We sell home floor-care appliances and already have a charging and emptying dock. We need the robot vacuum and mop that lives in it.

1. Sweep, vacuum and damp-mop hard floors in one pass, and vacuum carpet. 60,000 robots a year.
2. Pass under furniture with 110 mm of clearance. At most 400 mm across over the bumper, flexible bristles aside, and 4.5 kg.
3. Suction 8,500 Pa. Hold 320 ml of dust and 80 ml of water.
4. Clean for 3 hours per charge in normal mode. Travel at 0.25 m/s or more.
5. Cross carpet with 8 mm pile without wetting it, and door sills of 20 mm.
6. Mop out to the line of the body's side on at least one side, and yield to furniture there. Sweep 25 mm beyond the body into corners.
7. Map rooms at 8 m range, avoid obstacles and stop at stairs. Survive a 30 N push on the front.
8. Fit the dock, measured from the floor with the robot level:
   - two contacts at the rear, 84 mm apart, 59 mm high, 24 V and 1.2 A;
   - water inlet, 10 mm, rear centre, 62 mm high;
   - infrared beacon, rear centre, 40 mm high;
   - emptying port on the right, 113 degrees round from the nose, 20 x 29 mm, centred 49 mm high, drawn at 3 kPa.
   The robot backs in and stands nose down by 9.5 degrees.
9. The owner empties the bin, changes the mop cloths and clears hair from the brushes without tools. A screwdriver may be needed for the battery.
10. We have moulding, pressing, machining, die-casting, electronics and assembly lines and a toolroom. Our suppliers cover castings, extrusions, turned and headed parts, springs, rubber, textiles, motors, cells and sensors.

---

**What the floor and the dock ask**

I start with weight, because everything that touches the floor shares it. I budget 3.7 kg, or 36 N. Backing up the dock's 9.5 degree slope takes 36 x sin 9.5 = 6 N. The tyres must grip for that, yet the mop pads need weight too. So the drive wheels cannot carry everything, and they cannot be rigid: a fixed wheel would lift the pads or lose the floor at a sill.

Each wheel therefore sits on a trailing arm, 57.6 mm from pivot to axle, pulled down by a spring. The spring gives 17.4 N at 28.5 mm, which is 17.4 x 28.5 / 57.6 = 8.6 N at the tyre with the arm up. On the dock's slope the two tyres need a friction coefficient of 6 / 17.2 = 0.35. The arm drops 27 degrees, or 26 mm. A swivel caster carries the nose, and a smaller one the tail when the pads are up.

**Keeping carpet dry**

Mopping decides the rear half. One spinning disc as wide as my swath would be 258 mm across and leave 142 mm of a 400 mm body for wheels, bin and battery. Two 128 mm pads on centres 130 mm apart fit behind the axle. They leave a 2 mm strip between them, and 48 mm with the right one swung out. That misses the single pass: the lanes must overlap, and the buyer has yet to say whether that will do.

To clear 8 mm pile I could jack up the tail. But the pads' front edge is only about 41 mm behind the axle and the tail 185 mm, so the tail would rise 8 x 185 / 41 = 36 mm. The 80 mm rim would then stand at 116 mm, over the furniture limit. So each pad lifts along its own spindle.

A separate lift motor per pad would add two motors and drivers. Instead I reverse the mop motor. A wrap spring then holds a cam sleeve still, and the spindle's cross pin climbs it: 12 mm in 120 degrees, 2 mm of floor-following and 10 mm of lift. The ramps end on level dwells, so the pad's load cannot turn the gear back, and the worm need not lock itself. The controller has to stop the motor at the top. With very slippery grease the wrap spring may slip before the current limit is reached, so I also need a time limit.

For the edge, the right gearbox swings 50 degrees about a pivot 55 mm from its spindle. That puts the pad's edge at 175 mm from the centre line, level with the body. A spring draws it out, so furniture can push it back, and a small crank motor returns it. The spring's 10.6 N at no more than 18 mm is 0.19 N m. Through the 9.3 mm crank, working 31 mm from the pivot, that is at most 0.06 N m, against 0.09 rated.

**Drives**

| Axis | Needs | Has |
|---|---|---|
| Wheel | 3 N x 35 mm = 0.11 N m on the dock's slope | 0.33 N m rated, 0.6 peak, 60:1 |
| Mop | 0.6 x 3.6 N x 43 mm = 0.09 N m | 0.2 N m at 180 rpm, 59:1 |
| Roller | 0.08 N m at 1,200 rpm = 10 W | 15 W motor, 6.9:1 |
| Side brush | 0.05 N m at 160 rpm = 0.8 W | 2 W motor, 52:1 |

In the wheel's last stage, 0.6 N m on a 15.3 mm pitch radius is 39 N. On 5.6 mm of module 0.6 tooth that is about 35 MPa in acetal, roughly half its yield. The axle is 5 mm steel in bronze bushes. At its 4 mm wheel seat, half the robot's weight bends it by 18 N x 7 mm, or 20 MPa.

The roller's housing floats on three posts, 1 mm down and 4 mm up, so that within that range the roller follows the floor and not the body. Its motor lies back beside the tunnel, and a gear stage and belt join them at the end. This keeps the roller 164 mm long between the wheels.

**Dust, water and sight**

The bin drops in from above, between the roller and the blower. That leaves the rear wall to the dock's contacts and water. Its main chamber is about 112 x 45 x 46 mm = 232 ml and the nose over the roller 112 x 39 x 16 mm = 70 ml. The spaces beside the filter and under the lid bring it to about 320 ml. A riser inside carries the dock's suction to the bin's floor.

The bought blower turns a 50 mm impeller at 42,000 rpm, so the tip runs at 110 m/s. Density times speed squared is 14.5 kPa, of which 8.5 kPa is a believable share.

The tank has about 4,600 mm² inside and is 18.2 mm deep, or about 83 ml after the lid's lip. Its standpipe stands at the rear, which is highest in the dock, so air escapes until the tank is full, and the excess runs onto the left pad.

A scanner in the front wall would fit an 80 mm body, but it would see only ahead. The height limit allows a turret, so the bought lidar looks all round through four slots and the top is at 96 mm. Its guard's posts hide four narrow sectors, and nothing senses a touch on the turret except the wheel currents. A low edge could wedge it, so the guard needs a switch unless trials show that the currents suffice.

**Making 60,000**

At 40 s a shot, 60,000 shots take 670 hours, so one cavity per large part is enough. Most of the skin, the ducts and the roller's housing and drive case are ABS. The chassis and battery cover are flame-rated PC-ABS, since they enclose the cells. Wheel arms and the gearboxes of mops and side brushes are glass-filled nylon, to hold gear centres. In the wheel and side brush trains the nylon gears at both ends run on acetal idlers; the two idlers meet acetal on acetal, so they need grease. Most moulded walls get 0.6 degrees of draft, and the steep shut-offs of rear shell and wheel hoods lean 3.5 degrees.

The worm wheel's rim is moulded plain and hobbed, because helical teeth do not pull straight out of a mould. Worms are turned brass, axles are cold headed, contacts are stamped, and foam seals are die cut. Motors, pump, lidar, pack and sensors are bought.

**Wiring, assembly and service**

The main board lies above the battery with keyed sockets round its edges. Leads to the rear pass beside the bin well, and those to the wheels and the swinging mop have slack. Water tubes stay at the rear.

Wheel, brush, roller and mop modules are built aside and dropped into the chassis. Ducts, tank, board, shell and bumper follow. The deck closes it; its key and lidar leads lie in loops so that they can be plugged while it stands on edge. Battery, brushes, roller, pads and bin go in last.

**Check against the brief**

- One pass: brushes, roller, blower and pads run together, but it is missed on the strip between the pads, which stays dry until the next lane overlaps it; the cleaning itself is to be tested.
- Volume: suits the processes; not costed.
- Size: met, 352 mm of 400 over the bumper strip and 96 mm of 110 high.
- Mass: 3.7 kg estimated, to be weighed.
- Suction: 8,500 Pa is the blower's rating; at the floor, to be tested.
- Dust: about 320 ml with no margin, to be tested by filling; if short, the bin must grow. Water: met on paper. The tank takes about 83 ml in the dock, but once level only what lies below the standpipe's mouth stays, and the rest wets the left pad. A mouth 17 mm above the tank's floor would keep 17 mm x 4,600 mm² = 78 ml, so it stands at 17.6 mm, for 17.6 mm x 4,600 mm² = 81 ml, or 80.7 ml after the lid's lip. That is less than 1 ml to spare on a rounded area, so the volume has to be measured with the robot level, and venting through the 0.6 mm gap under the lid has to be tested.
- Run time: not shown yet, 14.4 V x 6.8 Ah / 31 W = 3.16 h, and full suction at 90 W lasts about an hour. The pack has cells of 3.4 Ah, at a higher price, because cells of 3.2 Ah would just miss 3 h: 14.4 V x 6.4 Ah / 31 W = 2.97 h. The 31 W are estimated and may not exceed 32.6 W, so a whole charge has to be timed. The pack's first 5% of wear uses up the margin, so the mean power must fall or the pack grow.
- Speed: met, 82 rpm x 0.22 m = 0.30 m/s, against 0.25.
- Carpet: 10 mm lift at the spindle. Play in the disc's socket may eat the 2 mm margin at the rim: on average about 0.19 mm over 5.5 mm of height, it lets the rim sag 64 mm x 0.19 / 5.5 = 2.2 mm, unless the magnet holds the disc square. So the socket must fit closer, to be tested.
- 20 mm sill: missed until the tyres hook its edge, and my main doubt. The floor is only 13 mm up, so the nose must first ride up on the chassis' sloping front edge. With half the weight on one wheel, 18 N x 31.6 mm = 0.57 N m is just inside the peak. From standstill the edge would need a friction coefficient of about 2, so it depends on the tread blocks hooking it and on a run-up. The tyres need deeper blocks that hook the edge from standstill, as the nose may use up the run-up; their depth has to be found by trial and may cost quietness on hard floors. They do not flatten the nose's slope, which climbs 10.5 mm in 8 mm and even without friction takes a push of 10.5 / 8 = 1.3 times the nose's load. It must be drawn flatter, and whether it rides up at all has to be tried first.
- Edge mopping: met on paper on the right, where the pad's edge reaches 175.4 mm against the body's 175. Play could take that 0.4 mm, so the tolerances have to be summed, and the swing widened if they exceed it; it is to be tested. Corner sweeping: met, 28 mm beyond the bumper strip, against 25.
- Mapping: 8 m by the lidar's rating. Obstacle avoidance: to be tested.
- Stairs: four sensors cover the front half only, so it must reverse over floor it has just crossed. To be tested. Lifted and set down by a step, it could otherwise back over the edge onto someone below. So after every switch-on, and every lift that the wheel-drop switches report, the controller starts forward and backs only over floor crossed since. Only the dock's own slope is excepted: the robot first crosses the floor up to it, then turns and backs in by the beacon.
- 30 N push: two low stops back up the bumper at the end of its 4 mm travel; to be tested.
- Dock: positions and sizes met: contacts 84 mm apart at 59 mm, 10 mm inlet at 62 mm, beacon at 40 mm, port about 20 x 29 mm at 113 degrees and 49 mm. Charging takes 16.8 V x 1.33 A = 22 W of the dock's 29 W; emptying at 3 kPa to be tested.
- Service: met on paper. Bin, cloths, roller and side brushes come out by hand. A screw would ask for a tool at each side brush, so the brush clicks onto the split end of its post. The end's two legs, 5 mm long and 1.6 mm thick, give way by 0.2 mm, which strains the nylon by 1.5 x 1.6 x 0.2 / 5² = 2%. Their grip is to be tested on carpet. The square goes in four ways round, but the hub's hole of 3.4 x 2.9 mm suits the split end in only two; a quarter turn off, it pinches the 3.2 mm neck and the brush is hard to push on and pull off. So the hole must become 3.4 mm square. The battery needs four screws.

Four changes are not yet in the model that follows: the tyres' deeper blocks, the flatter nose, the mop discs' closer socket and the square hole in the brush hubs. Until trials have given the blocks' depth, they hold up the release of the tyre's mould; the other three hold up those of the chassis', disc's and hub's moulds until they are drawn. The choice between a lower mean power and a larger pack is also open, and a larger pack would need a larger bay in the chassis, so it too must be made before that mould is released. The rule for stairs is not in the model either: it belongs to the controller, and no robot may be sold without it.

design.py (build123d, millimetres) builds the pieces and their assembly, and ends with product, the parts list, where each made piece names the folder of its shop programs. Its other words: bodies: what moves as one, the first standing still; rolls: how it runs on the floor; cables: drawn only; order: each copy with the way it comes from, and how far; show: about six seconds of the product at work; along: threaded on before the wire is fixed; bends: pressed aside as the other moves; limbs: a latch, tab or flap that bends as part of its piece; yearly: how many are made in a year; spec: the ratings, loads, sizes and flows of such a product; tools: tool points with their payload. Part 1 of 5:

FILE: design.py
"""Robot vacuum and mop, 350 mm. The nose points to -y, the robot's left to +x. Bearings count from the nose toward +x."""

import math
from functools import cache

from build123d import *


# ---- Skin
R_BODY = 175
Z_SKIRT, Z_RIM, Z_LID, Z_TOP = 24, 80, 79, 96
SHELL_WALL = 2.5
R_RIM_INNER, Z_RIM_INNER = 163, 75.5
BUMPER_GAP, END_ROUND = 8, 2
R_LID, LID_T = 162, 2
WINDOW_W, WINDOW_H, WINDOW_R, Z_WINDOW = 196, 38.5, 13, 52.3
FIELD_TOP, FIELD_BOTTOM, FIELD_H, Z_FIELD, FIELD_DEPTH = 54, 44, 22, 52, 2
PANE_T = 1.4
BEZEL_BEARING, BEZEL_W, BEZEL_H, Z_BEZEL = 74.7, 18, 38, 49.5
SLOT_W, SLOT_H = 12.5, 34
STRIP_BEARING, STRIP_H, STRIP_PROUD, STRIP_T, STRIP_TAIL, R_STRIP_INNER = 80.5, 5.5, 2.3, 2, 3.2, 166.5
GRILLE_BEARING, Z_GRILLE, GRILLE_PITCH, GRILLE_D, GRILLE_ROWS = 99.7, 50.5, 6.6, 2.6, 11
PORT_BEARING, PORT_W, PORT_H, Z_PORT = -113, 25.5, 39, 51.5
Y_LIDAR, R_TURRET, Z_TURRET_SLOT, TRIM_D, TRIM_T = -75.5, 35.6, 89, 63, 0.5
Y_KEYS, KEYS_W, KEYS_D, KEY_TILT = -139, 51, 14, 5.5

# ---- Moulding and fastening
DRAFT = 0.6
LEAN = math.tan(math.radians(DRAFT))
WALL = 2.2
SHUT_OFF = 3.5  # the lean of faces where steel shuts on steel
SHUT_LEAN = math.tan(math.radians(SHUT_OFF))
CORNER, ROOT = 0.9, 0.5  # inside radii: between walls, and at the foot of a rib
SLOT_PLAY = 0.5  # each way along a locating slot, for the scatter of shrinkage
PILOT, BOSS, CLEAR = 2.3, 6.4, 3.2  # for 2.9 thread-forming screws
SMALL_PILOT, SMALL_BOSS, SMALL_CLEAR = 1.75, 4.4, 2.4  # for 2.2 thread-forming screws
KEEPER_REACH = 2.4  # from a small unit's side to the screw whose wide washer holds it down
SNAP_W, SNAP_T, SNAP_GAP = 4, 1, 0.6  # the spring legs of a unit that clicks in, and the room round them
SIDES, HANDS = (1, -1), ("left", "right")

# ---- Chassis and deck
Z_FLOOR, FLOOR_T, R_FLOOR = 13, 3, 152
Z_BASE = Z_FLOOR + FLOOR_T
Y_STEP, Z_REAR_FLOOR = 30, 20.5
Z_REAR = Z_REAR_FLOOR + FLOOR_T
R_WALL, R_WALL_INNER, R_TRAY = 160, 157, 172
Z_TAB, Z_DECK, R_DECK, Z_PILLAR = 72.3, 74.8, 158.7, 70
Z_DECK_TOP = Z_LID - LID_T
CUP_D, PILLAR_D = 9, 9
HANGERS = [(s * x, y) for x, y in ((83, -122), (147.2, -19)) for s in SIDES]
REAR_TABS = [(s * x, y) for x, y in ((147.2, 9), (68, 130.5)) for s in SIDES]
MAGNETS = HANGERS[:2] + REAR_TABS[2:]
BUMPER_TRAVEL, BUMPER_FAN, STOP_BEARING, Z_STOP = 4, 45, 28, 28
Y_LEAF, Z_LEAF, LEAF_H, LEAF_T, LEAF_ROOT, LEAF_ANGLE, LEAF_REACH = -160.1, 26.5, 5, 0.4, 12, 4, 54.7
LEAF_TAB_W, LEAF_BEND, LEAF_TAIL, Z_LEAF_SEAT, Y_LEAF_SCREW = 10, 1.6, 4.8, 37.5, -152

# ---- Gears: module, teeth of pinion and wheel, profile shift of the pinion
MODULE, PINION, WHEEL, SHIFT = 0.6, 13, 51, 0.3
CENTRES = MODULE * (PINION + WHEEL) / 2
FINE_MODULE, FINE_PINION, FINE_WHEEL = 0.5, 11, 41
FINE_CENTRES = FINE_MODULE * (FINE_PINION + FINE_WHEEL) / 2
BACKLASH = 0.05
PIN_D, PIN_BORE, PIN_PRESS, PIN_SLIP = 2, 2.15, 1.98, 2.05
THRUST_D, R_GEAR_GATE, R_CAM_GATE, R_PULLEY_GATE, GATE_RELIEF = 4.4, 3.1, 7, 7.2, 0.5  # gates lie outside the faces that gears and cams run on
BUSH_D, BUSH_L, AXLE_D = 8, 5, 5

# ---- Drive wheels
TYRE_D, TYRE_W, RIM_D, TREADS = 70, 17, 60, 20
ARM = 3 * CENTRES
X_ARM, Y_PIVOT, Z_AXLE = 97, -68, TYRE_D / 2
Y_AXLE = Y_PIVOT + ARM
ARM_DEPTH, ARM_R, ARM_NOSE, ARM_PLATE = 20.2, 18.4, 16.4, 2
WHEEL_AT = 33  # middle of the tyre, outward from the arm's inner face
TRUNNION_D, STUB_D, DROP = 32, 8, 27
ARM_SCREWS = [(-13.9, 0), (48, 16), (48, -16)]
SPRING_EYE, LUG_W, LUG_T, Y_SPRING_POST = 28.5, 8, 3.2, 6
X_WELL, X_WELL_STEP, X_WELL_OUT = 96.6, 122, 140
Y_WELL_FRONT, Y_WELL_STEP, Y_WELL_ARM, Y_WELL_REAR = -85, -53, 10, 27
Z_HOOD, Z_HOOD_TOP, HOOD_CORNER = 56, 73.4, 0.8
HOOD_SCREWS = [(118, -93), (105, 18), (148, -5)]
X_SPRING, Z_SPRING = X_ARM + LUG_T / 2, Z_AXLE + SPRING_EYE
Y_BAR, Z_BAR = (Y_SPRING_POST + 0.4, Y_SPRING_POST + 2.6), (Z_SPRING - 1.1, Z_SPRING + 1.1)
DROP_SWITCH, Z_DROP_SWITCH, SWITCH_BODY, BUTTON_TRAVEL = (113, Y_PIVOT), Z_HOOD - 0.6, (5.8, 12.8, 6.5), 1.5
DROP_KEEPER, R_DROP_CAM = (DROP_SWITCH[0] - SWITCH_BODY[0] / 2 - KEEPER_REACH, Y_PIVOT), 18.3

# ---- Front and tail caster
Y_CASTER, CASTER_D, CASTER_W, CASTER_TRAIL, R_CASTER, Z_CASTER_ROOF, Z_CASTER_BOSS = -136, 21, 14, 8, 19, 28, 38
CHEEK, WHEEL_PIN_HOLE, JAW_BARB, JAW_SLIT = (CASTER_W / 2 + 0.25, CASTER_W / 2 + 3), 2.94, 0.3, (0.9, 7.5)
Y_TAIL, TAIL_D, TAIL_DROP = 157.5, 18, 3.5  # its stem stands that much lower than the front one

# ---- Side brushes
BRUSH_AT, BRUSH_KNEE, BRUSH_REACH, BRUSH_ANGLES = (100, -101.5), 43, 63, (-63, -102)
Z_SIDE_CASE, Z_SIDE_LID, SIDE_PLATE, SIDE_R = 21, 33.8, 1.8, 12.8
SIDE_SCREWS, SIDE_EARS = [(19.5, 11.8), (19.5, -11.8)], [(30, 16.6), (30, -16.6)]

# ---- Roller, about its own axis
ROLLER_D, ROLLER_L, X_ROLLER, ROLLER_SINK, ROLLER_FLOAT = 40, 164, -6, 1, 4
Y_ROLLER, Z_ROLLER = Y_AXLE, ROLLER_D / 2
CORE_D, CORE_BORE, PLUG_T = 18, 14, 2
R_TUNNEL, X_TUNNEL, X_DRIVE, TUNNEL_FLANGE, TUNNEL_SKIRT = 21.3, -92, 77, 29.5, -13
ROLLER_POSTS, Z_ROLLER_POST = [(-62, -42.5), (70, 21.8), (-70, 21.8)], 30
GUARD_CLIPS, GUARD_T, GUARD_HALF = (40, -40), 2.4, 26.3
X_SKID, SKID_L, Z_SKID = 66, 34, 5.3
THROAT_W, THROAT_H, Z_THROAT, Y_THROAT = 46, 12, 16, 27.2
BELT_PITCH, SMALL_PULLEY, LARGE_PULLEY, BELT_CENTRES, DRIVE_SLOPE = 2, 16, 28, 21.8, 128  # 2GT belt, 88 long; the centres take up the counter gear's play and stretch it by 0.1
DRIVE_MOTOR = BELT_CENTRES + CENTRES
DRIVE_DEPTH, DRIVE_LID, Z_DRIVE_BUSH = 12.2, 1.6, 0.8
PULLEY_SEAT, Z_PULLEY_SEAT = 4.6, Z_DRIVE_BUSH + BUSH_L  # the shaft steps down, so that its knurl passes through the bush
DRIVE_SCREWS = [(7.5, 14.2), (7.5, -14.2), (DRIVE_MOTOR + 12.6, 0)]

# ---- Mops, about the spindle with x toward the motor
MOP_AT, MOP_ANGLES, PAD_D, MOP_SINK, MOP_LIFT, MOP_SWING = (65, 95), (-40, -132), 128, 2, 10, 50
Z_MOP_CASE, Z_WORM, Z_MOP_LID, MOP_PLATE, MOP_R = 25, 39.5, 51, 2, 18.5
WORM_MODULE, WORM_D, WORM_L, WORM_TEETH, WORM_FACE = 0.8, 7.2, 11, 15, 4
WORM_OFFSET = -(WORM_D + WORM_MODULE * WORM_TEETH) / 2
X_MOP_MOTOR, MOP_MOTOR = 28, (36, 24.2, 18.3)
MOP_PIVOT, MOP_EAR, MOP_PEGS, Z_PIVOT_SEAT = (54, 11), (-21.3, 5.7), [(15, 13.5), (43.3, 11)], Z_MOP_LID - 1.5
MOP_SCREWS = [(17, -18.5), (-19, -3), (36, 11), (63.5, 9.5)]
CAM_TURN, CAM_RISE, Z_CROSS_PIN, Z_CAM, Z_CAM_TOP, R_CAM = 144, 120, 41, 35, 53.5, 8.9  # the cam turns on past its rise, and the pin dwells
Z_SPINDLE, Z_SPINDLE_TOP, Z_HUB_TOP, Z_CAP_TOP = 9, 43.5, 58, 67
Z_CLUTCH, CLUTCH_WIRE, CLUTCH_COILS, CLUTCH_PITCH, CLUTCH_BEND, CLUTCH_LEG, CLUTCH_GRIP = 45.1, 0.8, 5, 0.82, 1.2, 5, 0.9
SWING_CENTRES, SWING_MOTOR_ANGLE, CRANK_PIN, LEVER_T, Z_FINGER = 22, -20, 5, 3.4, (53, 56)
CRANK_THROW, CRANK_TURN = SWING_CENTRES * math.sin(math.radians(MOP_SWING / 2)), 180 + MOP_SWING  # a dead centre at each end
SWING_BODY, Z_SWING_MOTOR, Z_SWING_POST = (10, 12, 24), 46, Z_PIVOT_SEAT + 0.2
LEVER_GATE = (MOP_PIVOT[0] - 10, MOP_PIVOT[1])
SWING_PEG, SWING_ANCHOR, PEG_D, PEG_SEAT, Z_SWING_SPRING = (40, -0.4), (-133, 33), 3, 4.4, 54
NOZZLES = [(52, 141), (-78, 143)]  # the right one lies over its pad through the whole swing

# ---- Dust path and water
BIN_HALF, Y_BIN_NOSE, Y_BIN_FRONT, Y_BIN_CORNER, Y_BIN_REAR, BIN_CHAMFER = 58, -20, 19.4, 70, 86, 16
Z_BIN, Z_BIN_NOSE, Z_BIN_RIM, BIN_WALL, BIN_GASKET_T = 25, 55, 72.8, 1.8, 3
X_BIN_HOOK, Z_BIN_HOOK, Z_BIN_LATCH, Z_THUMB, CATCH_W, LOOP_W, LOOP_T = 35, 67, 59, 51.5, 6, 12, 1.3
BIN_PORT, Y_BIN_PORT, Z_BIN_PORT, PORT_FRAME, RISER_DEPTH, RISER_MOUTH, RISER_WALL = (38, 11), 45, 64.5, (50, 20.6), 12, 12, 1.4
BIN_GRIPS, BIN_LID_GATE = [(s * 20, 28) for s in SIDES], (BIN_HALF, 28)
BIN_MAGNET, BIN_SENSOR, BIN_SENSOR_BODY = (28, 80.8), (28, 90.5), (8, 4, 10)
FILTER, Y_FILTER = (80, 11, 46), 71.5
Y_BLOWER, R_BLOWER, Z_SCROLL, Z_SCROLL_TOP = 122, 33, 36.5, 54.6
Z_DUCT, Z_DUCT_EAR, Z_DUCT_TOP, Y_DUCT, DUCT_HALF = 57.5, 64, 73, 88.7, 26
SUCTION_EARS, EMPTYING_EARS = [(s * 41, 126) for s in SIDES], [(-142, 34.5), (-137, 88)]
X_EMPTYING, EMPTYING_ANGLE, R_MOUTH, FOAM_T = -61.9, 11, 167.9, 4
MOUTH_BEARING = PORT_BEARING + 1
TANK = [(63, 30), (155, 30), (148, 66), (127, 98), (84, 98), (84, 77), (63, 77)]
Z_TANK, Z_TANK_TOP, TANK_WALL = 53.3, 73, 1.5
TANK_EARS, TANK_PORTS, OVERFLOW = [(83, 23.5), (104, 104)], [(140, 46), (125, 86)], (118, 91)
PUMP_AT, PUMP_D, PUMP_H, PUMP_EAR, PUMP_EAR_H = (99, 122), 17, 30, (-8, 9.5), (10, 12)

# ---- Electrics
BATTERY = (74.5, 70.5, 37.5)  # eight 18650 cells of 18.4 x 65.2 with their strips and sleeve, and the protection board across their ends
BAY, Y_BATTERY, Z_BATTERY_ROOF, BAY_WALL, COVER_T = (77, 71.8), -78, 54.8, 1.8, 2
BATTERY_PLUG, NICHE_W, Y_NICHE, Z_NICHE, BATTERY_PAD = (-30.5, -120.5), 12, -125, 31, (50, 14, 1.5)
BOARD_HALF, Y_BOARD, Z_BOARD, BOARD_T, BOARD_CORNER = 82, (-128, -56), 56.5, 1.6, 13
BOARD_SCREWS = [(s * 42, y) for y in (-108.5, -61) for s in SIDES]  # the battery cover's screws enter the same posts from below
ANTENNA, ANTENNA_BEARING, Z_ANTENNA = (30, 10, 0.3), 21, 58
KEY_BOARD, Z_KEY_BOARD, KEY_SCREWS = (78, 22), 69.2, [(s * 34, 0) for s in SIDES]
Z_LIDAR, Z_LIDAR_SEAT, R_LIDAR_POST, LIDAR_POSTS, LIDAR_MOTOR = 64, 70.7, 42, (75, 165, 255, 345), (47, 120)
Z_LIDAR_BELT, R_LIDAR_BELT, R_LIDAR_PULLEY = 68.3, 27, 3.6
CLIFFS = [(r, s * a) for r, a in ((148, 22), (149.8, 63.4)) for s in SIDES]
Z_CLIFF, CARPET_AT = 24.5, (34, -129)
SWITCH_BEARING, Z_SWITCH, Z_WALL_SENSOR, Z_FRONT_SENSOR, Z_SPEAKER = 42, 52, 37, 42, 34
CONTACT_BEARING, R_CONTACT_POST, Z_CONTACT, CONTACT_W, CONTACT_H, CONTACT_T = 166, 163, 64.7, 10, 13, 0.8
Z_BEACON, Z_REFILL = 40, 62
FLOOR_FORK, HOOD_FORK, FORK_SLOT = (65, 42), (111, 2), 4


# ======== Sketches and features

def polar(r, bearing):
    return r * math.sin(math.radians(bearing)), -r * math.cos(math.radians(bearing))


def toward(r, angle, start=(0, 0)):
    return start[0] + r * math.cos(math.radians(angle)), start[1] + r * math.sin(math.radians(angle))


def facing(bearing, z=0.0):
    """An upright plane through the body's axis that looks outward: x along the rim, y up, z the radius."""
    return Plane((0, 0, z), x_dir=(*toward(1, bearing), 0), z_dir=(*polar(1, bearing), 0))


def spun(angle, x=0.0, y=0.0, z=0.0):
    return Pos(x, y, z) * Rot(0, 0, angle)


def rect(x0, x1, y0, y1, r=0.0):
    with BuildSketch() as sketch:
        with Locations(((x0 + x1) / 2, (y0 + y1) / 2)):
            RectangleRounded(abs(x1 - x0), abs(y1 - y0), r) if r else Rectangle(abs(x1 - x0), abs(y1 - y0))
    return sketch.sketch


def panel(w, h, r=0.0, at=((0, 0),), angle=0.0):
    with BuildSketch() as sketch:
        with Locations(*at):
            RectangleRounded(w, h, r, rotation=angle) if r else Rectangle(w, h, rotation=angle)
    return sketch.sketch


def discs(d, at=((0, 0),)):
    with BuildSketch() as sketch:
        with Locations(*at):
            Circle(d / 2)
    return sketch.sketch


def slots(width, at, toward_point=(0, 0)):
    """Locating slots that run toward one point."""
    with BuildSketch() as sketch:
        for x, y in at:
            with Locations((x, y)):
                SlotCenterToCenter(2 * SLOT_PLAY, width, rotation=math.degrees(math.atan2(y - toward_point[1], x - toward_point[0])))
    return sketch.sketch


def hexagon(across_flats):
    with BuildSketch() as sketch:
        RegularPolygon(across_flats / 2, 6, major_radius=False)
    return sketch.sketch


def flatted(d, across):
    """A round shaft with one flat."""
    with BuildSketch() as sketch:
        Circle(d / 2)
        with Locations((across, 0)):
            Rectangle(d, d, mode=Mode.SUBTRACT)
    return sketch.sketch


def outline(points, r=0.0, grow=0.0):
    with BuildSketch() as sketch:
        with BuildLine():
            Polyline(*points, close=True)
        make_face()
        if grow:
            offset(amount=grow, kind=Kind.INTERSECTION)
        if r:
            fillet(sketch.vertices(), r)
    return sketch.sketch


def hull(circles, grow=0.0):
    """A taut band round circles (x, y, radius), listed anticlockwise."""
    circles = [(x, y, r + grow) for x, y, r in circles]
    pairs = list(zip(circles, circles[1:] + circles[:1]))
    normals = [math.degrees(math.atan2(b[1] - a[1], b[0] - a[0]) - math.acos((a[2] - b[2]) / math.dist(a[:2], b[:2]))) for a, b in pairs]
    with BuildSketch() as sketch:
        with BuildLine():
            for (a, b), start, end in zip(pairs, normals[-1:] + normals, normals):
                turn = (end - start) % 360
                ThreePointArc(*(toward(a[2], start + turn * f, a) for f in (0, 0.5, 1)))
                Line(toward(a[2], end, a), toward(b[2], end, b))
        make_face()
    return sketch.sketch


def wedge(start, end, r=400):
    """A fan between two angles."""
    return outline([(0, 0), *(toward(r, start + (end - start) * k / 4) for k in range(5))])


@cache
def involute(module, teeth, shift=0.0, thin=BACKLASH):
    """Spur teeth of 20 degrees pressure angle, one of them on +x."""
    pitch, pressure = module * teeth / 2, math.radians(20)
    base, tip, root = pitch * math.cos(pressure), pitch + module * (1 + shift), pitch - module * (1.25 - shift)
    unrolled = lambda r: math.tan(math.acos(base / r)) - math.acos(base / r)
    half = lambda r: math.degrees((module * (math.pi / 2 + 2 * shift * math.tan(pressure)) - thin) / (2 * pitch) + unrolled(pitch) - unrolled(max(r, base)))
    foot = base if base > root + 0.1 else root
    radii = (foot, foot + 0.45 * (tip - foot), tip)
    step = 360 / teeth
    with BuildLine() as tooth:
        ThreePointArc(*(toward(r, -half(r)) for r in radii))
        Line(toward(tip, -half(tip)), toward(tip, half(tip)))
        ThreePointArc(*(toward(r, half(r)) for r in radii))
        Polyline(*(toward(r, angle) for r, angle in dict.fromkeys([(foot, half(foot)), (root, half(foot)), (root, step - half(foot)), (foot, step - half(foot))])))
    return Face(Wire([Rot(0, 0, k * step) * edge for k in range(teeth) for edge in Wire(tooth.edges()).order_edges()]))


def pulley_radius(teeth):
    return teeth * BELT_PITCH / (2 * math.pi) - 0.25


def grooved(teeth):
    """A 2GT timing pulley's section."""
    with BuildSketch() as sketch:
        Circle(pulley_radius(teeth))
        with PolarLocations(pulley_radius(teeth) - 0.15, teeth, 180 / teeth):
            Circle(0.6, mode=Mode.SUBTRACT)
    return sketch.sketch


def in_mesh(teeth, angle, other_teeth, direction):
    """The angle of a gear that lies in that direction from one standing at angle."""
    return direction + 180 - (180 - (direction - angle) * teeth) / other_teeth


def pad(sketch, z0, z1, draft=DRAFT, on=Plane.XY, mode=Mode.ADD):
    """Extrudes the sketch from z0 to z1, narrowing by the draft on the way."""
    solids = extrude(sketch, abs(z1 - z0), taper=draft, mode=Mode.PRIVATE).solids()
    add([on.offset(z0).location * (solid if solid.center().Z * (z1 - z0) > 0 else solid.mirror(Plane.XY)) for solid in solids], mode=mode)


def pocket(sketch, z0, z1, draft=DRAFT, on=Plane.XY):
    pad(sketch, z0, z1, draft, on, Mode.SUBTRACT)


def keep(sketch, z0, z1, draft=0.0, on=Plane.XY):
    pad(sketch, z0, z1, draft, on, Mode.INTERSECT)


def dome(sketch, z0, z1, r, draft=DRAFT, mode=Mode.ADD):
    """A pad whose far edge is rounded."""
    with BuildPart() as part:
        pad(sketch, z0, z1, draft)
        fillet(part.edges().group_by(Axis.Z)[-1 if z1 > z0 else 0], r)
    add(part.part, mode=mode)


def basin(sketch, z0, z1, r=CORNER, draft=DRAFT):
    """A pocket whose floor meets its walls in a radius."""
    dome(sketch, z0, z1, r, draft, Mode.SUBTRACT)


def rib(sketch, z0, z1, r=ROOT, draft=DRAFT):
    """A pad that grows out of the face at z0 with a radius."""
    ground = panel(2 * R_BODY, 2 * R_BODY), z0, z0 - math.copysign(1, z1 - z0), 0
    with BuildPart() as part:
        pad(*ground)
        pad(sketch, z0, z1, draft)
        fillet([edge for wire in part.faces().filter_by_position(Axis.Z, z0 - 0.01, z0 + 0.01).sort_by(SortBy.AREA)[-1].inner_wires() for edge in wire.edges()], r)
        pocket(*ground)
    add(part.part)


def nearest(part, *points):
    """The edge next to each point."""
    return [min(part.edges(), key=lambda edge: edge.distance_to(point)) for point in points]


def drill(d, at, z0, z1, on=Plane.XY):
    pocket(discs(d, at), z0, z1, 0, on)


def turn(profile, at=((0, 0),), on=Plane.XY, mode=Mode.ADD):
    """Revolves a profile of (radius, height) about upright axes."""
    solid = revolve(Plane.XZ * outline(profile), Axis.Z, mode=Mode.PRIVATE)
    add([on.location * Pos(*place) * solid for place in at], mode=mode)


def pilots(at, z, depth, d=PILOT, mode=Mode.SUBTRACT):
    """Tapered holes for thread-forming screws, with a lead-in; the depth counts down from z."""
    turn([(0, z), (d / 2 + 0.35, z), (d / 2, z - math.copysign(0.35, depth)), (d / 2 - abs(depth) / 70, z - depth), (0, z - depth)], at, mode=mode)


def bush_seat(at, floor, mouth, straight=3.9):
    """A straight seat for a bush, behind a lead-in."""
    r, way = BUSH_D / 2 - 0.03, math.copysign(1, mouth - floor)
    turn([(0, floor), (r, floor), (r, floor + straight * way), (r + 0.5, mouth), (0, mouth)], at, mode=Mode.SUBTRACT)


def pin_seats(at, floor, mouth, d=PIN_SLIP):
    """Holes for gear pins, with a lead-in."""
    turn([(0, floor), (d / 2, floor), (d / 2, mouth - math.copysign(0.5, mouth - floor)), (d / 2 + 0.5, mouth), (0, mouth)], at, mode=Mode.SUBTRACT)


def gate_groove(r, z, way, at=((0, 0),)):
    """A ring groove in the face at z, in which the vestige of a turning piece's gate runs free."""
    turn([(r - 0.9, z), (r + 0.9, z), (r + 0.8, z + way * GATE_RELIEF), (r - 0.8, z + way * GATE_RELIEF)], at, mode=Mode.SUBTRACT)


def spigot(shape, wall, z, within, screws=()):
    """A tapered lip under a gearbox's lid, which finds the case before the pins do."""
    with BuildPart() as part:
        pad(shape(-wall - 0.1), z, z - 2, 10)
        pocket(shape(-wall - 1.3), z - 2, z)
        keep(within, z, z - 2)
        if screws:
            drill(SMALL_BOSS + 0.6, screws, z - 2, z)
    return part.part


def cable_fork(at, z0, z1):
    """Two prongs that hold a stack of leads away from what moves."""
    pad(panel(1.8, 6, 0.5, [(at[0] + s * (FORK_SLOT / 2 + 0.9), at[1]) for s in SIDES]), z0, z1)


def tube(d, bore, z0, z1, edge=0.0):
    """A plain round piece with chamfered ends."""
    with BuildPart() as part:
        pad(discs(d), z0, z1, 0)
        if edge:
            chamfer(part.edges().filter_by(GeomType.CIRCLE), edge)
        if bore:
            drill(bore, [(0, 0)], z0, z1)
    return part.part


def r_inside(z):
    return R_BODY - SHELL_WALL - (z - Z_SKIRT) * LEAN


def layer(sketch, bearing, z, inner, outer=-6.0, draft=0.0):
    """The part of the side wall that lies within an outline, between two depths under the skin."""
    with BuildPart() as part:
        turn([(R_BODY - inner, 0), (R_BODY - outer, 0), (R_BODY - outer, Z_TOP), (R_BODY - inner, Z_TOP)])
        keep(sketch, R_BODY + 8, 110, draft, facing(bearing, z))
    return part.part


def ring_gasket(outer, inner, thickness=FOAM_T):
    with BuildPart() as part:
        pad(outer, 0, thickness, 0)
        pocket(inner, 0, thickness, 0)
    return part.part


def mirrored(piece, plane):
    with BuildPart() as part:
        add(mirror(piece, plane, mode=Mode.PRIVATE))
    return part.part


# ======== Places of the modules

def arm_place(side):
    """x along the arm, z outward."""
    return Plane((side * X_ARM, Y_PIVOT, Z_AXLE), x_dir=(0, 1, 0), z_dir=(side, 0, 0)).location


def side_place(side):
    """x from the brush toward its motor."""
    return Pos(side * BRUSH_AT[0], BRUSH_AT[1]) * Rot(0, 0, 90 + side * 90)


def mop_place(side):
    return Pos(side * MOP_AT[0], MOP_AT[1]) * Rot(0, 0, MOP_ANGLES[side < 0])


def spot(place, *point):
    return tuple((place * Pos(*point)).position)


ROLLER = Pos(0, Y_ROLLER, Z_ROLLER)
ALONG_X = Plane.YZ
DRIVE = ROLLER * ALONG_X.offset(X_DRIVE).location * Rot(0, 0, DRIVE_SLOPE)
LIDAR = Pos(0, Y_LIDAR)
SWING_PIVOT = spot(mop_place(-1), *MOP_PIVOT)[:2]
SWING_MOTOR = toward(SWING_CENTRES, SWING_MOTOR_ANGLE, SWING_PIVOT)
SWING_KEEPER, PUMP_SCREW = toward(SWING_BODY[0] / 2 + KEEPER_REACH, 180, SWING_MOTOR), spot(Pos(*PUMP_AT), *PUMP_EAR)[:2]
SWUNG = Pos(*SWING_PIVOT) * Rot(0, 0, MOP_SWING) * Pos(*SWING_PIVOT).inverse() * mop_place(-1)
Y_MOP_FLANK = WORM_OFFSET - MOP_MOTOR[1] / 2 - 2.4
LIMITS = [mop_place(-1) * Rot(0, 0, 133) * Pos(MOP_R + 0.05, 0, Z_REAR), SWUNG * Pos(X_MOP_MOTOR + 1, Y_MOP_FLANK - 0.05, Z_REAR) * Rot(0, 0, -90)]
X_LIMIT_SWITCH = 5.6
LIMIT_KEEPERS = [spot(place, X_LIMIT_SWITCH, SWITCH_BODY[0] / 2 + KEEPER_REACH)[:2] for place in LIMITS]
LIDAR_SCREWS = [toward(R_LIDAR_POST, a) for a in LIDAR_POSTS]
CONTACT_POSTS = [polar(R_CONTACT_POST, s * CONTACT_BEARING) for s in SIDES]


# ======== Skin

SHELL_INSIDE = [(R_RIM_INNER, Z_RIM_INNER - WALL), (r_inside(77.2), 77.2), (R_BODY - SHELL_WALL, Z_SKIRT)]
SHELL = [*SHELL_INSIDE, (R_BODY, Z_SKIRT), (R_BODY, Z_RIM - 0.6), (R_BODY - 0.6, Z_RIM), (R_BODY - 1.8, Z_RIM), (R_RIM_INNER, Z_RIM_INNER)]


def shell_ring():
    """What bumper and rear shell are cut from; the corner under its rim is rounded"""
    with BuildPart() as part:
        turn(SHELL)
        fillet(nearest(part, (0, *SHELL_INSIDE[1])), CORNER)
    return part.part


def tabs(sketch, z1):
    """Lugs that run inward from a shell's rim, under the deck."""
    with BuildPart() as part:
        turn([(130, Z_TAB), (R_RIM_INNER + 1, Z_TAB), (R_RIM_INNER + 3, z1 + 0.3), (R_RIM_INNER + 2, z1 + 0.6), (R_RIM_INNER, z1), (130, z1)])
        keep(sketch, Z_TAB, Z_RIM)
    return part.part


def window_outline(inset=0.0):
    return panel(WINDOW_W - 2 * inset, WINDOW_H - 2 * inset, WINDOW_R - inset)


def bezel_outline(inset=0.0):
    return panel(BEZEL_W - 2 * inset, BEZEL_H - 2 * inset, 4.5 - inset)


def slot_outline(grow=0.0):
    return panel(SLOT_W + 2 * grow, SLOT_H + 2 * grow, SLOT_W / 2 - 0.4 + grow)


def across(bearing, r, along=0.0):
    """Where a point of the wall lies for a slide that draws along x."""
    return math.copysign(1, bearing) * polar(r, bearing)[1] + along * abs(math.sin(math.radians(bearing)))


def from_side(w, h, r, bearing, radius, lift=0.0):
    """An opening in the wall as that slide forms it, with its flanks along x"""
    return panel(w * abs(math.sin(math.radians(bearing))) + 0.3, h, r, [(across(bearing, radius), lift)])


def strip_tails(bearing):
    """What lies behind that bearing, on both sides."""
    return panel(100, 100, 0, [(s * R_BODY, polar(R_BODY, bearing)[1] + 50) for s in SIDES])


def make_bumper():
    with BuildPart() as part:
        add(shell_ring())
        keep(outline([(-200, 0), (0.6 - BUMPER_GAP, 0), (-0.3 - BUMPER_GAP, Z_RIM + 0.1), (-200, Z_RIM + 0.1)], END_ROUND), -200, 200, 0, ALONG_X)
        pocket(discs(400), Z_SKIRT, Z_SKIRT + STRIP_T, 0)
        pocket(strip_tails(STRIP_BEARING - 2.1), Z_SKIRT, Z_SKIRT + STRIP_TAIL, 0)
        # Four hangers slide on the deck's cups. Their slots fan out, so that it gives sideways too and centres itself again
        fan = [(0, 0), *(polar(BUMPER_TRAVEL, k * BUMPER_FAN) for k in (-1, 0, 1))]
        for x, y in HANGERS:
            inward, outward, ahead = (2, 18, 12) if y > Y_LIDAR else (32, 12, 38)
            add(tabs(rect(x - math.copysign(inward, x), x + math.copysign(outward, x), y + 7, y - ahead, 1), Z_DECK - 0.25))
            pocket(hull([(x + u, y + v, CUP_D / 2) for u, v in fan]), Z_TAB, Z_DECK, 0)
        # Rebates and openings of the three windows
        add(layer(window_outline(), 0, Z_WINDOW, PANE_T + 0.05), mode=Mode.SUBTRACT)
        pocket(window_outline(3), R_BODY + 1, 130, 0, facing(0, Z_WINDOW))
        for side in SIDES:
            add(layer(from_side(BEZEL_W + 0.2, BEZEL_H, 4.3, side * BEZEL_BEARING, R_BODY - 0.7), side * 90, Z_BEZEL, PANE_T + 0.05), mode=Mode.SUBTRACT)
            pocket(from_side(SLOT_W + 2.6, SLOT_H + 2.2, 6.6, side * BEZEL_BEARING, R_BODY - 2.1), R_BODY, 160, 0, facing(side * 90, Z_BEZEL))
    return part.part


def make_bumper_strip():
    top, out = Z_SKIRT + STRIP_H, R_BODY + STRIP_PROUD
    with BuildPart() as part:
        with BuildSketch(Plane.XZ):
            add(outline([(R_STRIP_INNER, Z_SKIRT), (out, Z_SKIRT), (out - 0.1, top), (R_BODY + 0.1, top), (R_BODY + 0.03, Z_SKIRT + STRIP_T), (R_STRIP_INNER, Z_SKIRT + STRIP_T)]))
            fillet(vertices().sort_by(Axis.X)[-2:], 1.2)
        revolve(axis=Axis.Z)
        keep(wedge(-90 - STRIP_BEARING + 0.05, -90 + STRIP_BEARING - 0.05), Z_SKIRT, top + 1, 1)
        # The lip runs out in a slope at each end
        y_end = polar(R_BODY, STRIP_BEARING)[1]
        pocket(outline([(y_end + 2, Z_SKIRT + STRIP_T), (y_end - 1, Z_SKIRT + STRIP_T), (y_end - 4, top), (y_end + 2, top)]), -200, 200, 0, ALONG_X)
        # Its tails run on flush under the bumper, with a seam
        with BuildPart():
            r, parting, seam = R_BODY - SHELL_WALL, Z_SKIRT + 1.2, Z_SKIRT + STRIP_TAIL
            turn([(r + 0.05, Z_SKIRT), (R_BODY - 0.4, Z_SKIRT), (R_BODY - 0.05, parting), (R_BODY - 0.1, seam - 0.3), (R_BODY - 0.4, seam), (r + 0.05, seam), (r, parting)])
            keep(strip_tails(STRIP_BEARING - 2), Z_SKIRT, seam)
            keep(rect(-200, 200, -200, 0.3 - BUMPER_GAP), Z_SKIRT, seam, DRAFT)
    return part.part


def field_outline(grow=0.0):
    return outline([(-FIELD_BOTTOM / 2, -FIELD_H / 2), (FIELD_BOTTOM / 2, -FIELD_H / 2), (FIELD_TOP / 2, FIELD_H / 2), (-FIELD_TOP / 2, FIELD_H / 2)], 4 + grow, grow)


def make_front_window():
    y_field = R_BODY - FIELD_DEPTH - 1
    with BuildPart() as part:
        add(layer(window_outline(0.15), 0, Z_WINDOW, PANE_T, 0))
        # The obstacle sensor looks through a flat, sunken field
        pad(field_outline(PANE_T), y_field + 4, y_field - PANE_T, 20, facing(0, Z_FIELD))
        pocket(field_outline(), y_field + 4, y_field, 20, facing(0, Z_FIELD))
        add(layer(window_outline(), 0, Z_WINDOW, 0), mode=Mode.SUBTRACT)
    return part.part


R_LENS = 170


def make_side_bezel():
    with BuildPart() as part:
        add(layer(bezel_outline(0.12), 0, Z_BEZEL, PANE_T, 0))
        pad(slot_outline(1), R_BODY - 1, R_LENS, 1, facing(0, Z_BEZEL))
        pocket(slot_outline(), R_BODY + 0.5, R_LENS - 0.5, 2, facing(0, Z_BEZEL))
    return part.part


def make_side_lens():
    with BuildPart() as part:
        pad(slot_outline(0.9), R_LENS, R_LENS - 1.2, 1, facing(0, Z_BEZEL))
        pad(slot_outline(-0.3), R_LENS, R_LENS + 1.5, 1, facing(0, Z_BEZEL))
    return part.part


GRILLE = [((k - (3 + row % 2) / 2) * GRILLE_PITCH, (row - (GRILLE_ROWS - 1) / 2) * GRILLE_PITCH / 2) for row in range(GRILLE_ROWS) for k in range(4 + row % 2)]
VENTS = [(s * (16 + 5 * k), 0) for s in SIDES for k in range(9)]
Z_VENTS = 40
R_PORT_SEAT = R_BODY - 1.2
TONGUE = (166.3, 168.5, -13.5, 31, 72)  # inner and outer face along x, front end at its foot, bottom, top


def port_opening():
    with BuildPart() as part:
        pad(from_side(PORT_W - 5, PORT_H - 10, 2, PORT_BEARING, R_PORT_SEAT, -2.5), R_BODY, 148, 0, facing(-90, Z_PORT))
    return part.part


def between_tongues(z):
    with BuildPart() as part:
        pad(panel(2 * TONGUE[0], 80), TONGUE[3], z)
    return part.part


def make_rear_shell():
    r0, r1, front, bottom, top = TONGUE
    with BuildPart() as part:
        add(shell_ring())
        keep(rect(-200, 200, -0.3, 200), Z_SKIRT, Z_RIM + 1, DRAFT)
        fillet([edge for edge in part.edges() if abs(edge.center().X) > R_BODY - 0.1 and edge.length > 50], END_ROUND)
        # A tongue at each end runs on behind the bumper; its front edge leans back
        for side in SIDES:
            with BuildPart():
                pad(rect(side * (r0 - 1), side * r1, front - 1, 0.55), bottom, top)
                keep(outline([(front, bottom), (2, bottom), (2, top), (front + (top - bottom) * SHUT_LEAN, top)]), -200, 200, 0, ALONG_X)
                pad(rect(side * (r0 - 1), side * (R_BODY - END_ROUND - 0.1), -0.3 + (bottom - Z_SKIRT) * LEAN, 6), bottom, Z_RIM - 2.5)
                pocket(rect(side * R_WALL, side * R_BODY, 1.7, 10), bottom, Z_RIM)
                pocket(rect(side * R_WALL, side * 170, -2, 10), 76.2, Z_RIM, 0)
                add(between_tongues(Z_RIM), mode=Mode.SUBTRACT)
        # Four tabs are clamped under the deck; their radial slots centre the shell on its cups
        for x, y in REAR_TABS:
            add(tabs(rect(x - math.copysign(7, x), x + math.copysign(18 if y < 100 else 7, x), y - 7, y + (7 if y < 100 else 25), 2), Z_DECK))
        pocket(slots(CUP_D + 0.4, REAR_TABS), Z_TAB, Z_DECK, 0)
        # Emptying port, with a flat seat inside for the duct's seal
        with BuildPart():
            turn([(160, Z_SKIRT + 5), (R_BODY - 1.5, Z_SKIRT + 5), (R_BODY - 1.5, 78), (160, 74.5)])
            keep(outline([(Z_SKIRT, R_MOUTH + 3.3), (Z_RIM, R_MOUTH + 2.7), (Z_RIM, R_BODY), (Z_SKIRT, R_BODY)]), -40,
                 40, 0, Plane((0, 0, 0), x_dir=(0, 0, 1), z_dir=(*toward(1, MOUTH_BEARING), 0)))
        with BuildPart(mode=Mode.SUBTRACT):
            pad(from_side(PORT_W, PORT_H, 3.6, PORT_BEARING, R_BODY - 0.7), R_BODY, 140, 0, facing(-90, Z_PORT))
            keep(panel(80, 80), R_BODY + 1, R_PORT_SEAT, 0, facing(PORT_BEARING, Z_PORT))
        add(port_opening(), mode=Mode.SUBTRACT)
        # Speaker grille; its holes run along the slide's way, not to the centre
        drill(GRILLE_D, [(across(-GRILLE_BEARING, R_BODY, u), v) for u, v in GRILLE], R_BODY + 1, 164, facing(-90, Z_GRILLE))
        # Exhaust slots, beacon eye, refill port and contact windows
        pocket(panel(2.4, 16, 1.1, VENTS), R_BODY + 1, 158, 0, facing(180, Z_VENTS))
        drill(10, [(0, Z_BEACON), (0, Z_REFILL)], R_BODY + 1, 170, facing(180))
        pocket(panel(CONTACT_W + 2.4, CONTACT_H + 1.5, 0.8, [(polar(R_BODY - 1.5, s * CONTACT_BEARING)[0], 0) for s in SIDES]),
               R_BODY + 1, 164, 0, facing(180, Z_CONTACT + CONTACT_T - CONTACT_H / 2))
    return part.part


def make_port_flap():
    with BuildPart() as part:
        pad(panel(PORT_W - 0.5, PORT_H - 0.5, 3.8), 0, 1, 0)
    return part.part


def keys_outline(grow=0.0):
    return panel(KEYS_W + 2 * grow, KEYS_D + 2 * grow, 5 + grow, [(0, Y_KEYS)])


def make_lid():
    with BuildPart() as part:
        turn([(0, Z_DECK_TOP), (R_LID, Z_DECK_TOP), (R_LID, Z_LID - 0.7), (R_LID - 0.9, Z_LID), (0, Z_LID)])
        turn([(0, Z_DECK_TOP), (R_TURRET + 1.6, Z_DECK_TOP), (R_TURRET + 1.6, Z_LID - 0.5), (R_TURRET + 2.1, Z_LID), (0, Z_LID)], [(0, Y_LIDAR)], mode=Mode.SUBTRACT)
        pocket(keys_outline(0.3), Z_DECK_TOP, Z_LID, 0)
        drill(5.1, MAGNETS, Z_DECK_TOP, Z_DECK_TOP + 0.55)  # magnet seats
    return part.part


Z_GUARD_SEAT, GUARD_TURN = Z_LIDAR_SEAT + 2, 45


def turret_opening(angle):
    """One of the four slots that the laser looks through."""
    with BuildPart() as part:
        for r in (20, 39):
            with BuildSketch(facing(angle, (Z_LID + 0.5 + Z_TURRET_SLOT) / 2).offset(r)):
                RectangleRounded(2 * r * math.tan(math.radians(41.7)), Z_TURRET_SLOT - Z_LID - 0.5 + (r - 25) / 40, 2)
        loft(ruled=True)
    return part.part

def make_turret_guard():
    r, seat = R_TURRET, Z_GUARD_SEAT
    with BuildPart() as part:
        turn([(r - 2.3, seat), (r + 10.5, seat), (r + 10.5, seat + 2), (r + 1.1, seat + 2), (r + 1, Z_LID - 0.8), (r, Z_LID - 0.4), (r - 1, Z_TOP - 2.3), (r - 3.1, Z_TOP),
              (TRIM_D / 2 + 0.15, Z_TOP), (TRIM_D / 2 + 0.15, Z_TOP - TRIM_T), (0, Z_TOP - TRIM_T), (0, Z_TOP - 2.6), (r - 4.4, Z_TOP - 2.6), (r - 3.4, Z_TOP - 3.6), (r - 2.5, Z_LID)])
        fillet(nearest(part, (0, r + 1, seat + 2)), CORNER)
        add([turret_opening(90 * k) for k in range(4)], mode=Mode.SUBTRACT)
        drill(2.8, [toward(R_LIDAR_POST, a - GUARD_TURN) for a in LIDAR_POSTS], seat, seat + 2)
    return part.part


def make_turret_trim():
    return tube(TRIM_D, 0, 0, TRIM_T)


KEYS = [(k * KEYS_W / 3, Y_KEYS) for k in (-1, 0, 1)]


def make_keypad():
    top, foot = Z_LID + 0.3, Z_KEY_BOARD + BOARD_T
    with BuildPart() as part:
        pad(keys_outline(), Z_DECK, top, 1)
        chamfer(part.edges().group_by(Axis.Z)[-1], 0.3)
        pocket(panel(0.7, KEYS_D + 2, 0, [(s * KEYS_W / 6, Y_KEYS) for s in SIDES]), top, top - 0.7, 8)
        # Skirt on the key board, and a plunger over each switch
        pad(keys_outline(3), Z_DECK, foot, 1)
        pocket(keys_outline(1.5), foot, Z_DECK - 0.8, 1)
        pocket(panel(KEYS_W / 3 - 3.5, KEYS_D - 3.2, 3.5, KEYS), Z_DECK - 0.8, top - 2.2, 1)
        pad(discs(3.6, KEYS), top - 2.2, foot + 1.8, 1)
    return part.part


# ======== Frame

def bin_outline(grow=0.0):
    half = [(BIN_HALF, Y_BIN_NOSE), (BIN_HALF, Y_BIN_CORNER), (BIN_HALF - BIN_CHAMFER, Y_BIN_REAR)]
    return outline(half + [(-x, y) for x, y in half[::-1]], 5 + grow, grow)


BIN_CATCHES = [(0, Y_BIN_NOSE, Z_BIN_LATCH), *((s * X_BIN_HOOK, Y_BIN_REAR, Z_BIN_HOOK) for s in SIDES)]  # a latch in front, two hooks behind


def make_deck():
    key_bosses = [(x, y + Y_KEYS) for x, y in KEY_SCREWS]
    centre = [(0, Y_LIDAR)]
    with BuildPart() as part:
        turn([(R_DECK - 1.2, Z_TAB + 0.1), (R_DECK - 0.05, Z_TAB + 0.1), (R_DECK, Z_DECK), (R_DECK - 1.3, Z_DECK)])
        drill(96, HANGERS + REAR_TABS, Z_TAB, Z_DECK)
        pocket(wedge(10, 170), Z_TAB, Z_DECK, 0)
        pad(discs(2 * R_DECK), Z_DECK, Z_DECK_TOP, 1)
        pad(discs(CUP_D, HANGERS + REAR_TABS), Z_DECK, Z_PILLAR)
        pocket(discs(6.2, HANGERS + REAR_TABS), Z_DECK_TOP, Z_PILLAR + 2.1)
        drill(CLEAR, HANGERS + REAR_TABS, Z_PILLAR, Z_DECK)
        # Seat of the turret guard
        pad(discs(2 * R_TURRET + 26, centre), Z_DECK, Z_LIDAR_SEAT, 1)
        pocket(discs(2 * R_TURRET + 21.6, centre), Z_DECK_TOP, Z_GUARD_SEAT, 1)
        pocket(Pos(0, Y_LIDAR) * discs(9, [toward(R_TURRET + 7.1, 90 + GUARD_TURN)]), Z_DECK_TOP, Z_GUARD_SEAT, 1)  # passes the vestige of its gate
        drill(61, centre, Z_LIDAR_SEAT, Z_GUARD_SEAT)
        drill(2.8, [(x, y + Y_LIDAR) for x, y in LIDAR_SCREWS], Z_LIDAR_SEAT, Z_GUARD_SEAT)
        # Bin well, keys and stiffening ribs
        pocket(bin_outline(grow=0.4), Z_DECK, Z_DECK_TOP, 0)
        pocket(panel(LOOP_W + 1, 2 * LOOP_T + 1.6, 0, [(x, y) for x, y, _ in BIN_CATCHES]), Z_DECK, Z_DECK_TOP, 0)
        pocket(panel(2 * FOAM_T + 3, PORT_FRAME[0] + 1.4, 1, [(-BIN_HALF, Y_BIN_PORT)]), Z_DECK, Z_DECK_TOP, 0)
        pocket(panel(3.6, 9, 1, [BIN_LID_GATE]), Z_DECK, Z_DECK_TOP, 0)  # passes the vestige of the bin lid's gate
        pocket(keys_outline(0.3), Z_DECK, Z_DECK_TOP, 0)
        pad(discs(SMALL_BOSS + 0.2, key_bosses), Z_DECK, Z_KEY_BOARD + BOARD_T)
        pilots(key_bosses, Z_KEY_BOARD + BOARD_T, -5.4, SMALL_PILOT)
        pad(panel(1.3, 82, 0, [(s * 66, -65) for s in SIDES]), Z_DECK, Z_DECK - 1.8)
        pad(panel(60, 1.3, 0, [(s * 98, -90) for s in SIDES]), Z_DECK, Z_DECK - 1.8)
    return part.part


def well_outline(side, grow=0.0):
    corners = [(X_WELL, Y_WELL_FRONT), (X_WELL_STEP, Y_WELL_FRONT), (X_WELL_STEP, Y_WELL_STEP), (X_WELL_OUT, Y_WELL_STEP),
               (X_WELL_OUT, Y_WELL_REAR), (X_WELL_STEP - 2.4, Y_WELL_REAR), (X_WELL_STEP - 2.4, Y_WELL_ARM), (X_WELL, Y_WELL_ARM)]
    return outline([(side * x, y) for x, y in corners], 0.8, grow)


def saddles(side, mode):
    """Bearings of a wheel arm's trunnion and stub, split between chassis and hood."""
    across = Plane(arm_place(side))
    pad(discs(TRUNNION_D + 0.3), -6, 1, 0, across, mode)
    pad(discs(STUB_D + 0.3), ARM_DEPTH, ARM_DEPTH + 9, 0, across, mode)


def cover_outline(grow=0.0):
    """The battery's cover, with a tongue over the niche of its plug."""
    half, (front, rear) = BOARD_SCREWS[0][0] + 5, (Y_BATTERY + s * (BATTERY[1] / 2 + 0.7) for s in (-1, 1))
    x0, x1 = (BATTERY_PLUG[0] + s * (NICHE_W / 2 + 1.5) for s in (-1, 1))
    return outline([(half, front), (half, rear), (-half, rear), (-half, front), (x0, front), (x0, Y_NICHE - 1.5), (x1, Y_NICHE - 1.5), (x1, front)], 2, grow)


def niche_outline(grow=0.0):
    return rect(BATTERY_PLUG[0] - NICHE_W / 2 - grow, BATTERY_PLUG[0] + NICHE_W / 2 + grow, Y_NICHE - grow, Y_BATTERY - BATTERY[1] / 2 + 4, 1 + grow)


def spindle_slot():
    """The arc that the swinging mop's hub travels."""
    with BuildSketch() as sketch:
        with BuildLine():
            start = math.degrees(math.atan2(MOP_AT[1] - SWING_PIVOT[1], -MOP_AT[0] - SWING_PIVOT[0]))
            path = CenterArc(SWING_PIVOT, math.hypot(*MOP_PIVOT), start, MOP_SWING)
        SlotArc(path, 14)
    return sketch.sketch


CHASSIS_NOTCHES = [(0, 46, Z_FRONT_SENSOR), (0, LEAF_TAB_W, Z_LEAF_SEAT - 2), (-GRILLE_BEARING, 22, Z_SPEAKER),
                   *((s * BEZEL_BEARING, 10, Z_WALL_SENSOR) for s in SIDES), *((s * SWITCH_BEARING, 8, Z_SWITCH) for s in SIDES)]
SIDE_BOSSES = [spot(side_place(s), *p)[:2] for s in SIDES for p in SIDE_EARS]
MOP_PIVOTS = [spot(mop_place(s), *MOP_PIVOT)[:2] for s in SIDES]
MOP_ANCHOR = spot(mop_place(1), *MOP_EAR)[:2]
HOOD_BOSSES = [(s * x, y) for s in SIDES for x, y in HOOD_SCREWS]
REAR_POSTS = [(MOP_PIVOTS[:1], 7.4, Z_PIVOT_SEAT - 0.05), (MOP_PIVOTS[1:], 7.4, Z_SWING_POST), (REAR_TABS[2:], PILLAR_D, Z_PILLAR), (TANK_EARS[1:], PILLAR_D, Z_TANK_TOP - 4),
              (SUCTION_EARS + EMPTYING_EARS, PILLAR_D, Z_DUCT_EAR), (CONTACT_POSTS, PILLAR_D, Z_CONTACT)]
KEEPER_POSTS = [([SWING_KEEPER], Z_SWING_MOTOR), (LIMIT_KEEPERS, Z_REAR + SWITCH_BODY[1]), ([PUMP_SCREW], Z_REAR + PUMP_EAR_H[0])]


def chassis_floor():
    """A bowl in front, a raised tray over the mops behind, and the wall behind the bumper."""
    with BuildPart() as part:
        turn([(0, Z_FLOOR), (R_FLOOR, Z_FLOOR), (R_WALL, Z_REAR), (0, Z_REAR)])
        keep(rect(-200, 200, -200, Y_STEP), Z_REAR, Z_FLOOR - 1, 1)
        with BuildPart():
            turn([(0, Z_REAR_FLOOR), (R_TRAY - 1, Z_REAR_FLOOR), (R_TRAY, Z_REAR), (R_TRAY - 0.1, Z_SKIRT + 4), (R_TRAY - 2, Z_SKIRT + 4), (R_TRAY - 2.2, Z_REAR), (0, Z_REAR)])
            keep(outline([(2.5, Z_FLOOR), (200, Z_FLOOR), (200, Z_DECK), (3.5, Z_DECK), (2.5, Z_REAR)]), -200, 200, 0, ALONG_X)
        with BuildPart(mode=Mode.SUBTRACT):
            turn([(0, Z_BASE), (R_FLOOR - 1, Z_BASE), (R_WALL_INNER, Z_REAR), (0, Z_REAR)])
            keep(rect(-200, 200, -200, Y_WELL_REAR), Z_REAR + 1, Z_FLOOR, 1)
        with BuildPart():
            turn([(R_WALL_INNER, Z_REAR), (R_WALL, Z_REAR), (R_WALL - 0.5, Z_TAB), (R_WALL_INNER + 0.5, Z_TAB)])
            for side in SIDES:  # two stops take the bumper's blow
                reach = R_STRIP_INNER - BUMPER_TRAVEL * math.cos(math.radians(STOP_BEARING)) - 0.15
                pad(rect(-1.2, 1.2, -reach, 1 - R_WALL), Z_REAR, Z_STOP, on=Plane.XY.rotated((0, 0, side * STOP_BEARING)))
            for start, end in ((7, 58), (66, 114), (122, 164.3)):
                pocket(wedge(start, end), Z_TAB + 1, Z_REAR - 1)
            for bearing, width, z in CHASSIS_NOTCHES:
                half, flare = width / 2 + 0.1, (Z_TAB - z) * LEAN
                pocket(outline([(-half, z), (half, z), (half + flare, Z_TAB), (-half - flare, Z_TAB)]), 150, 165, 0, facing(bearing))
    return part.part
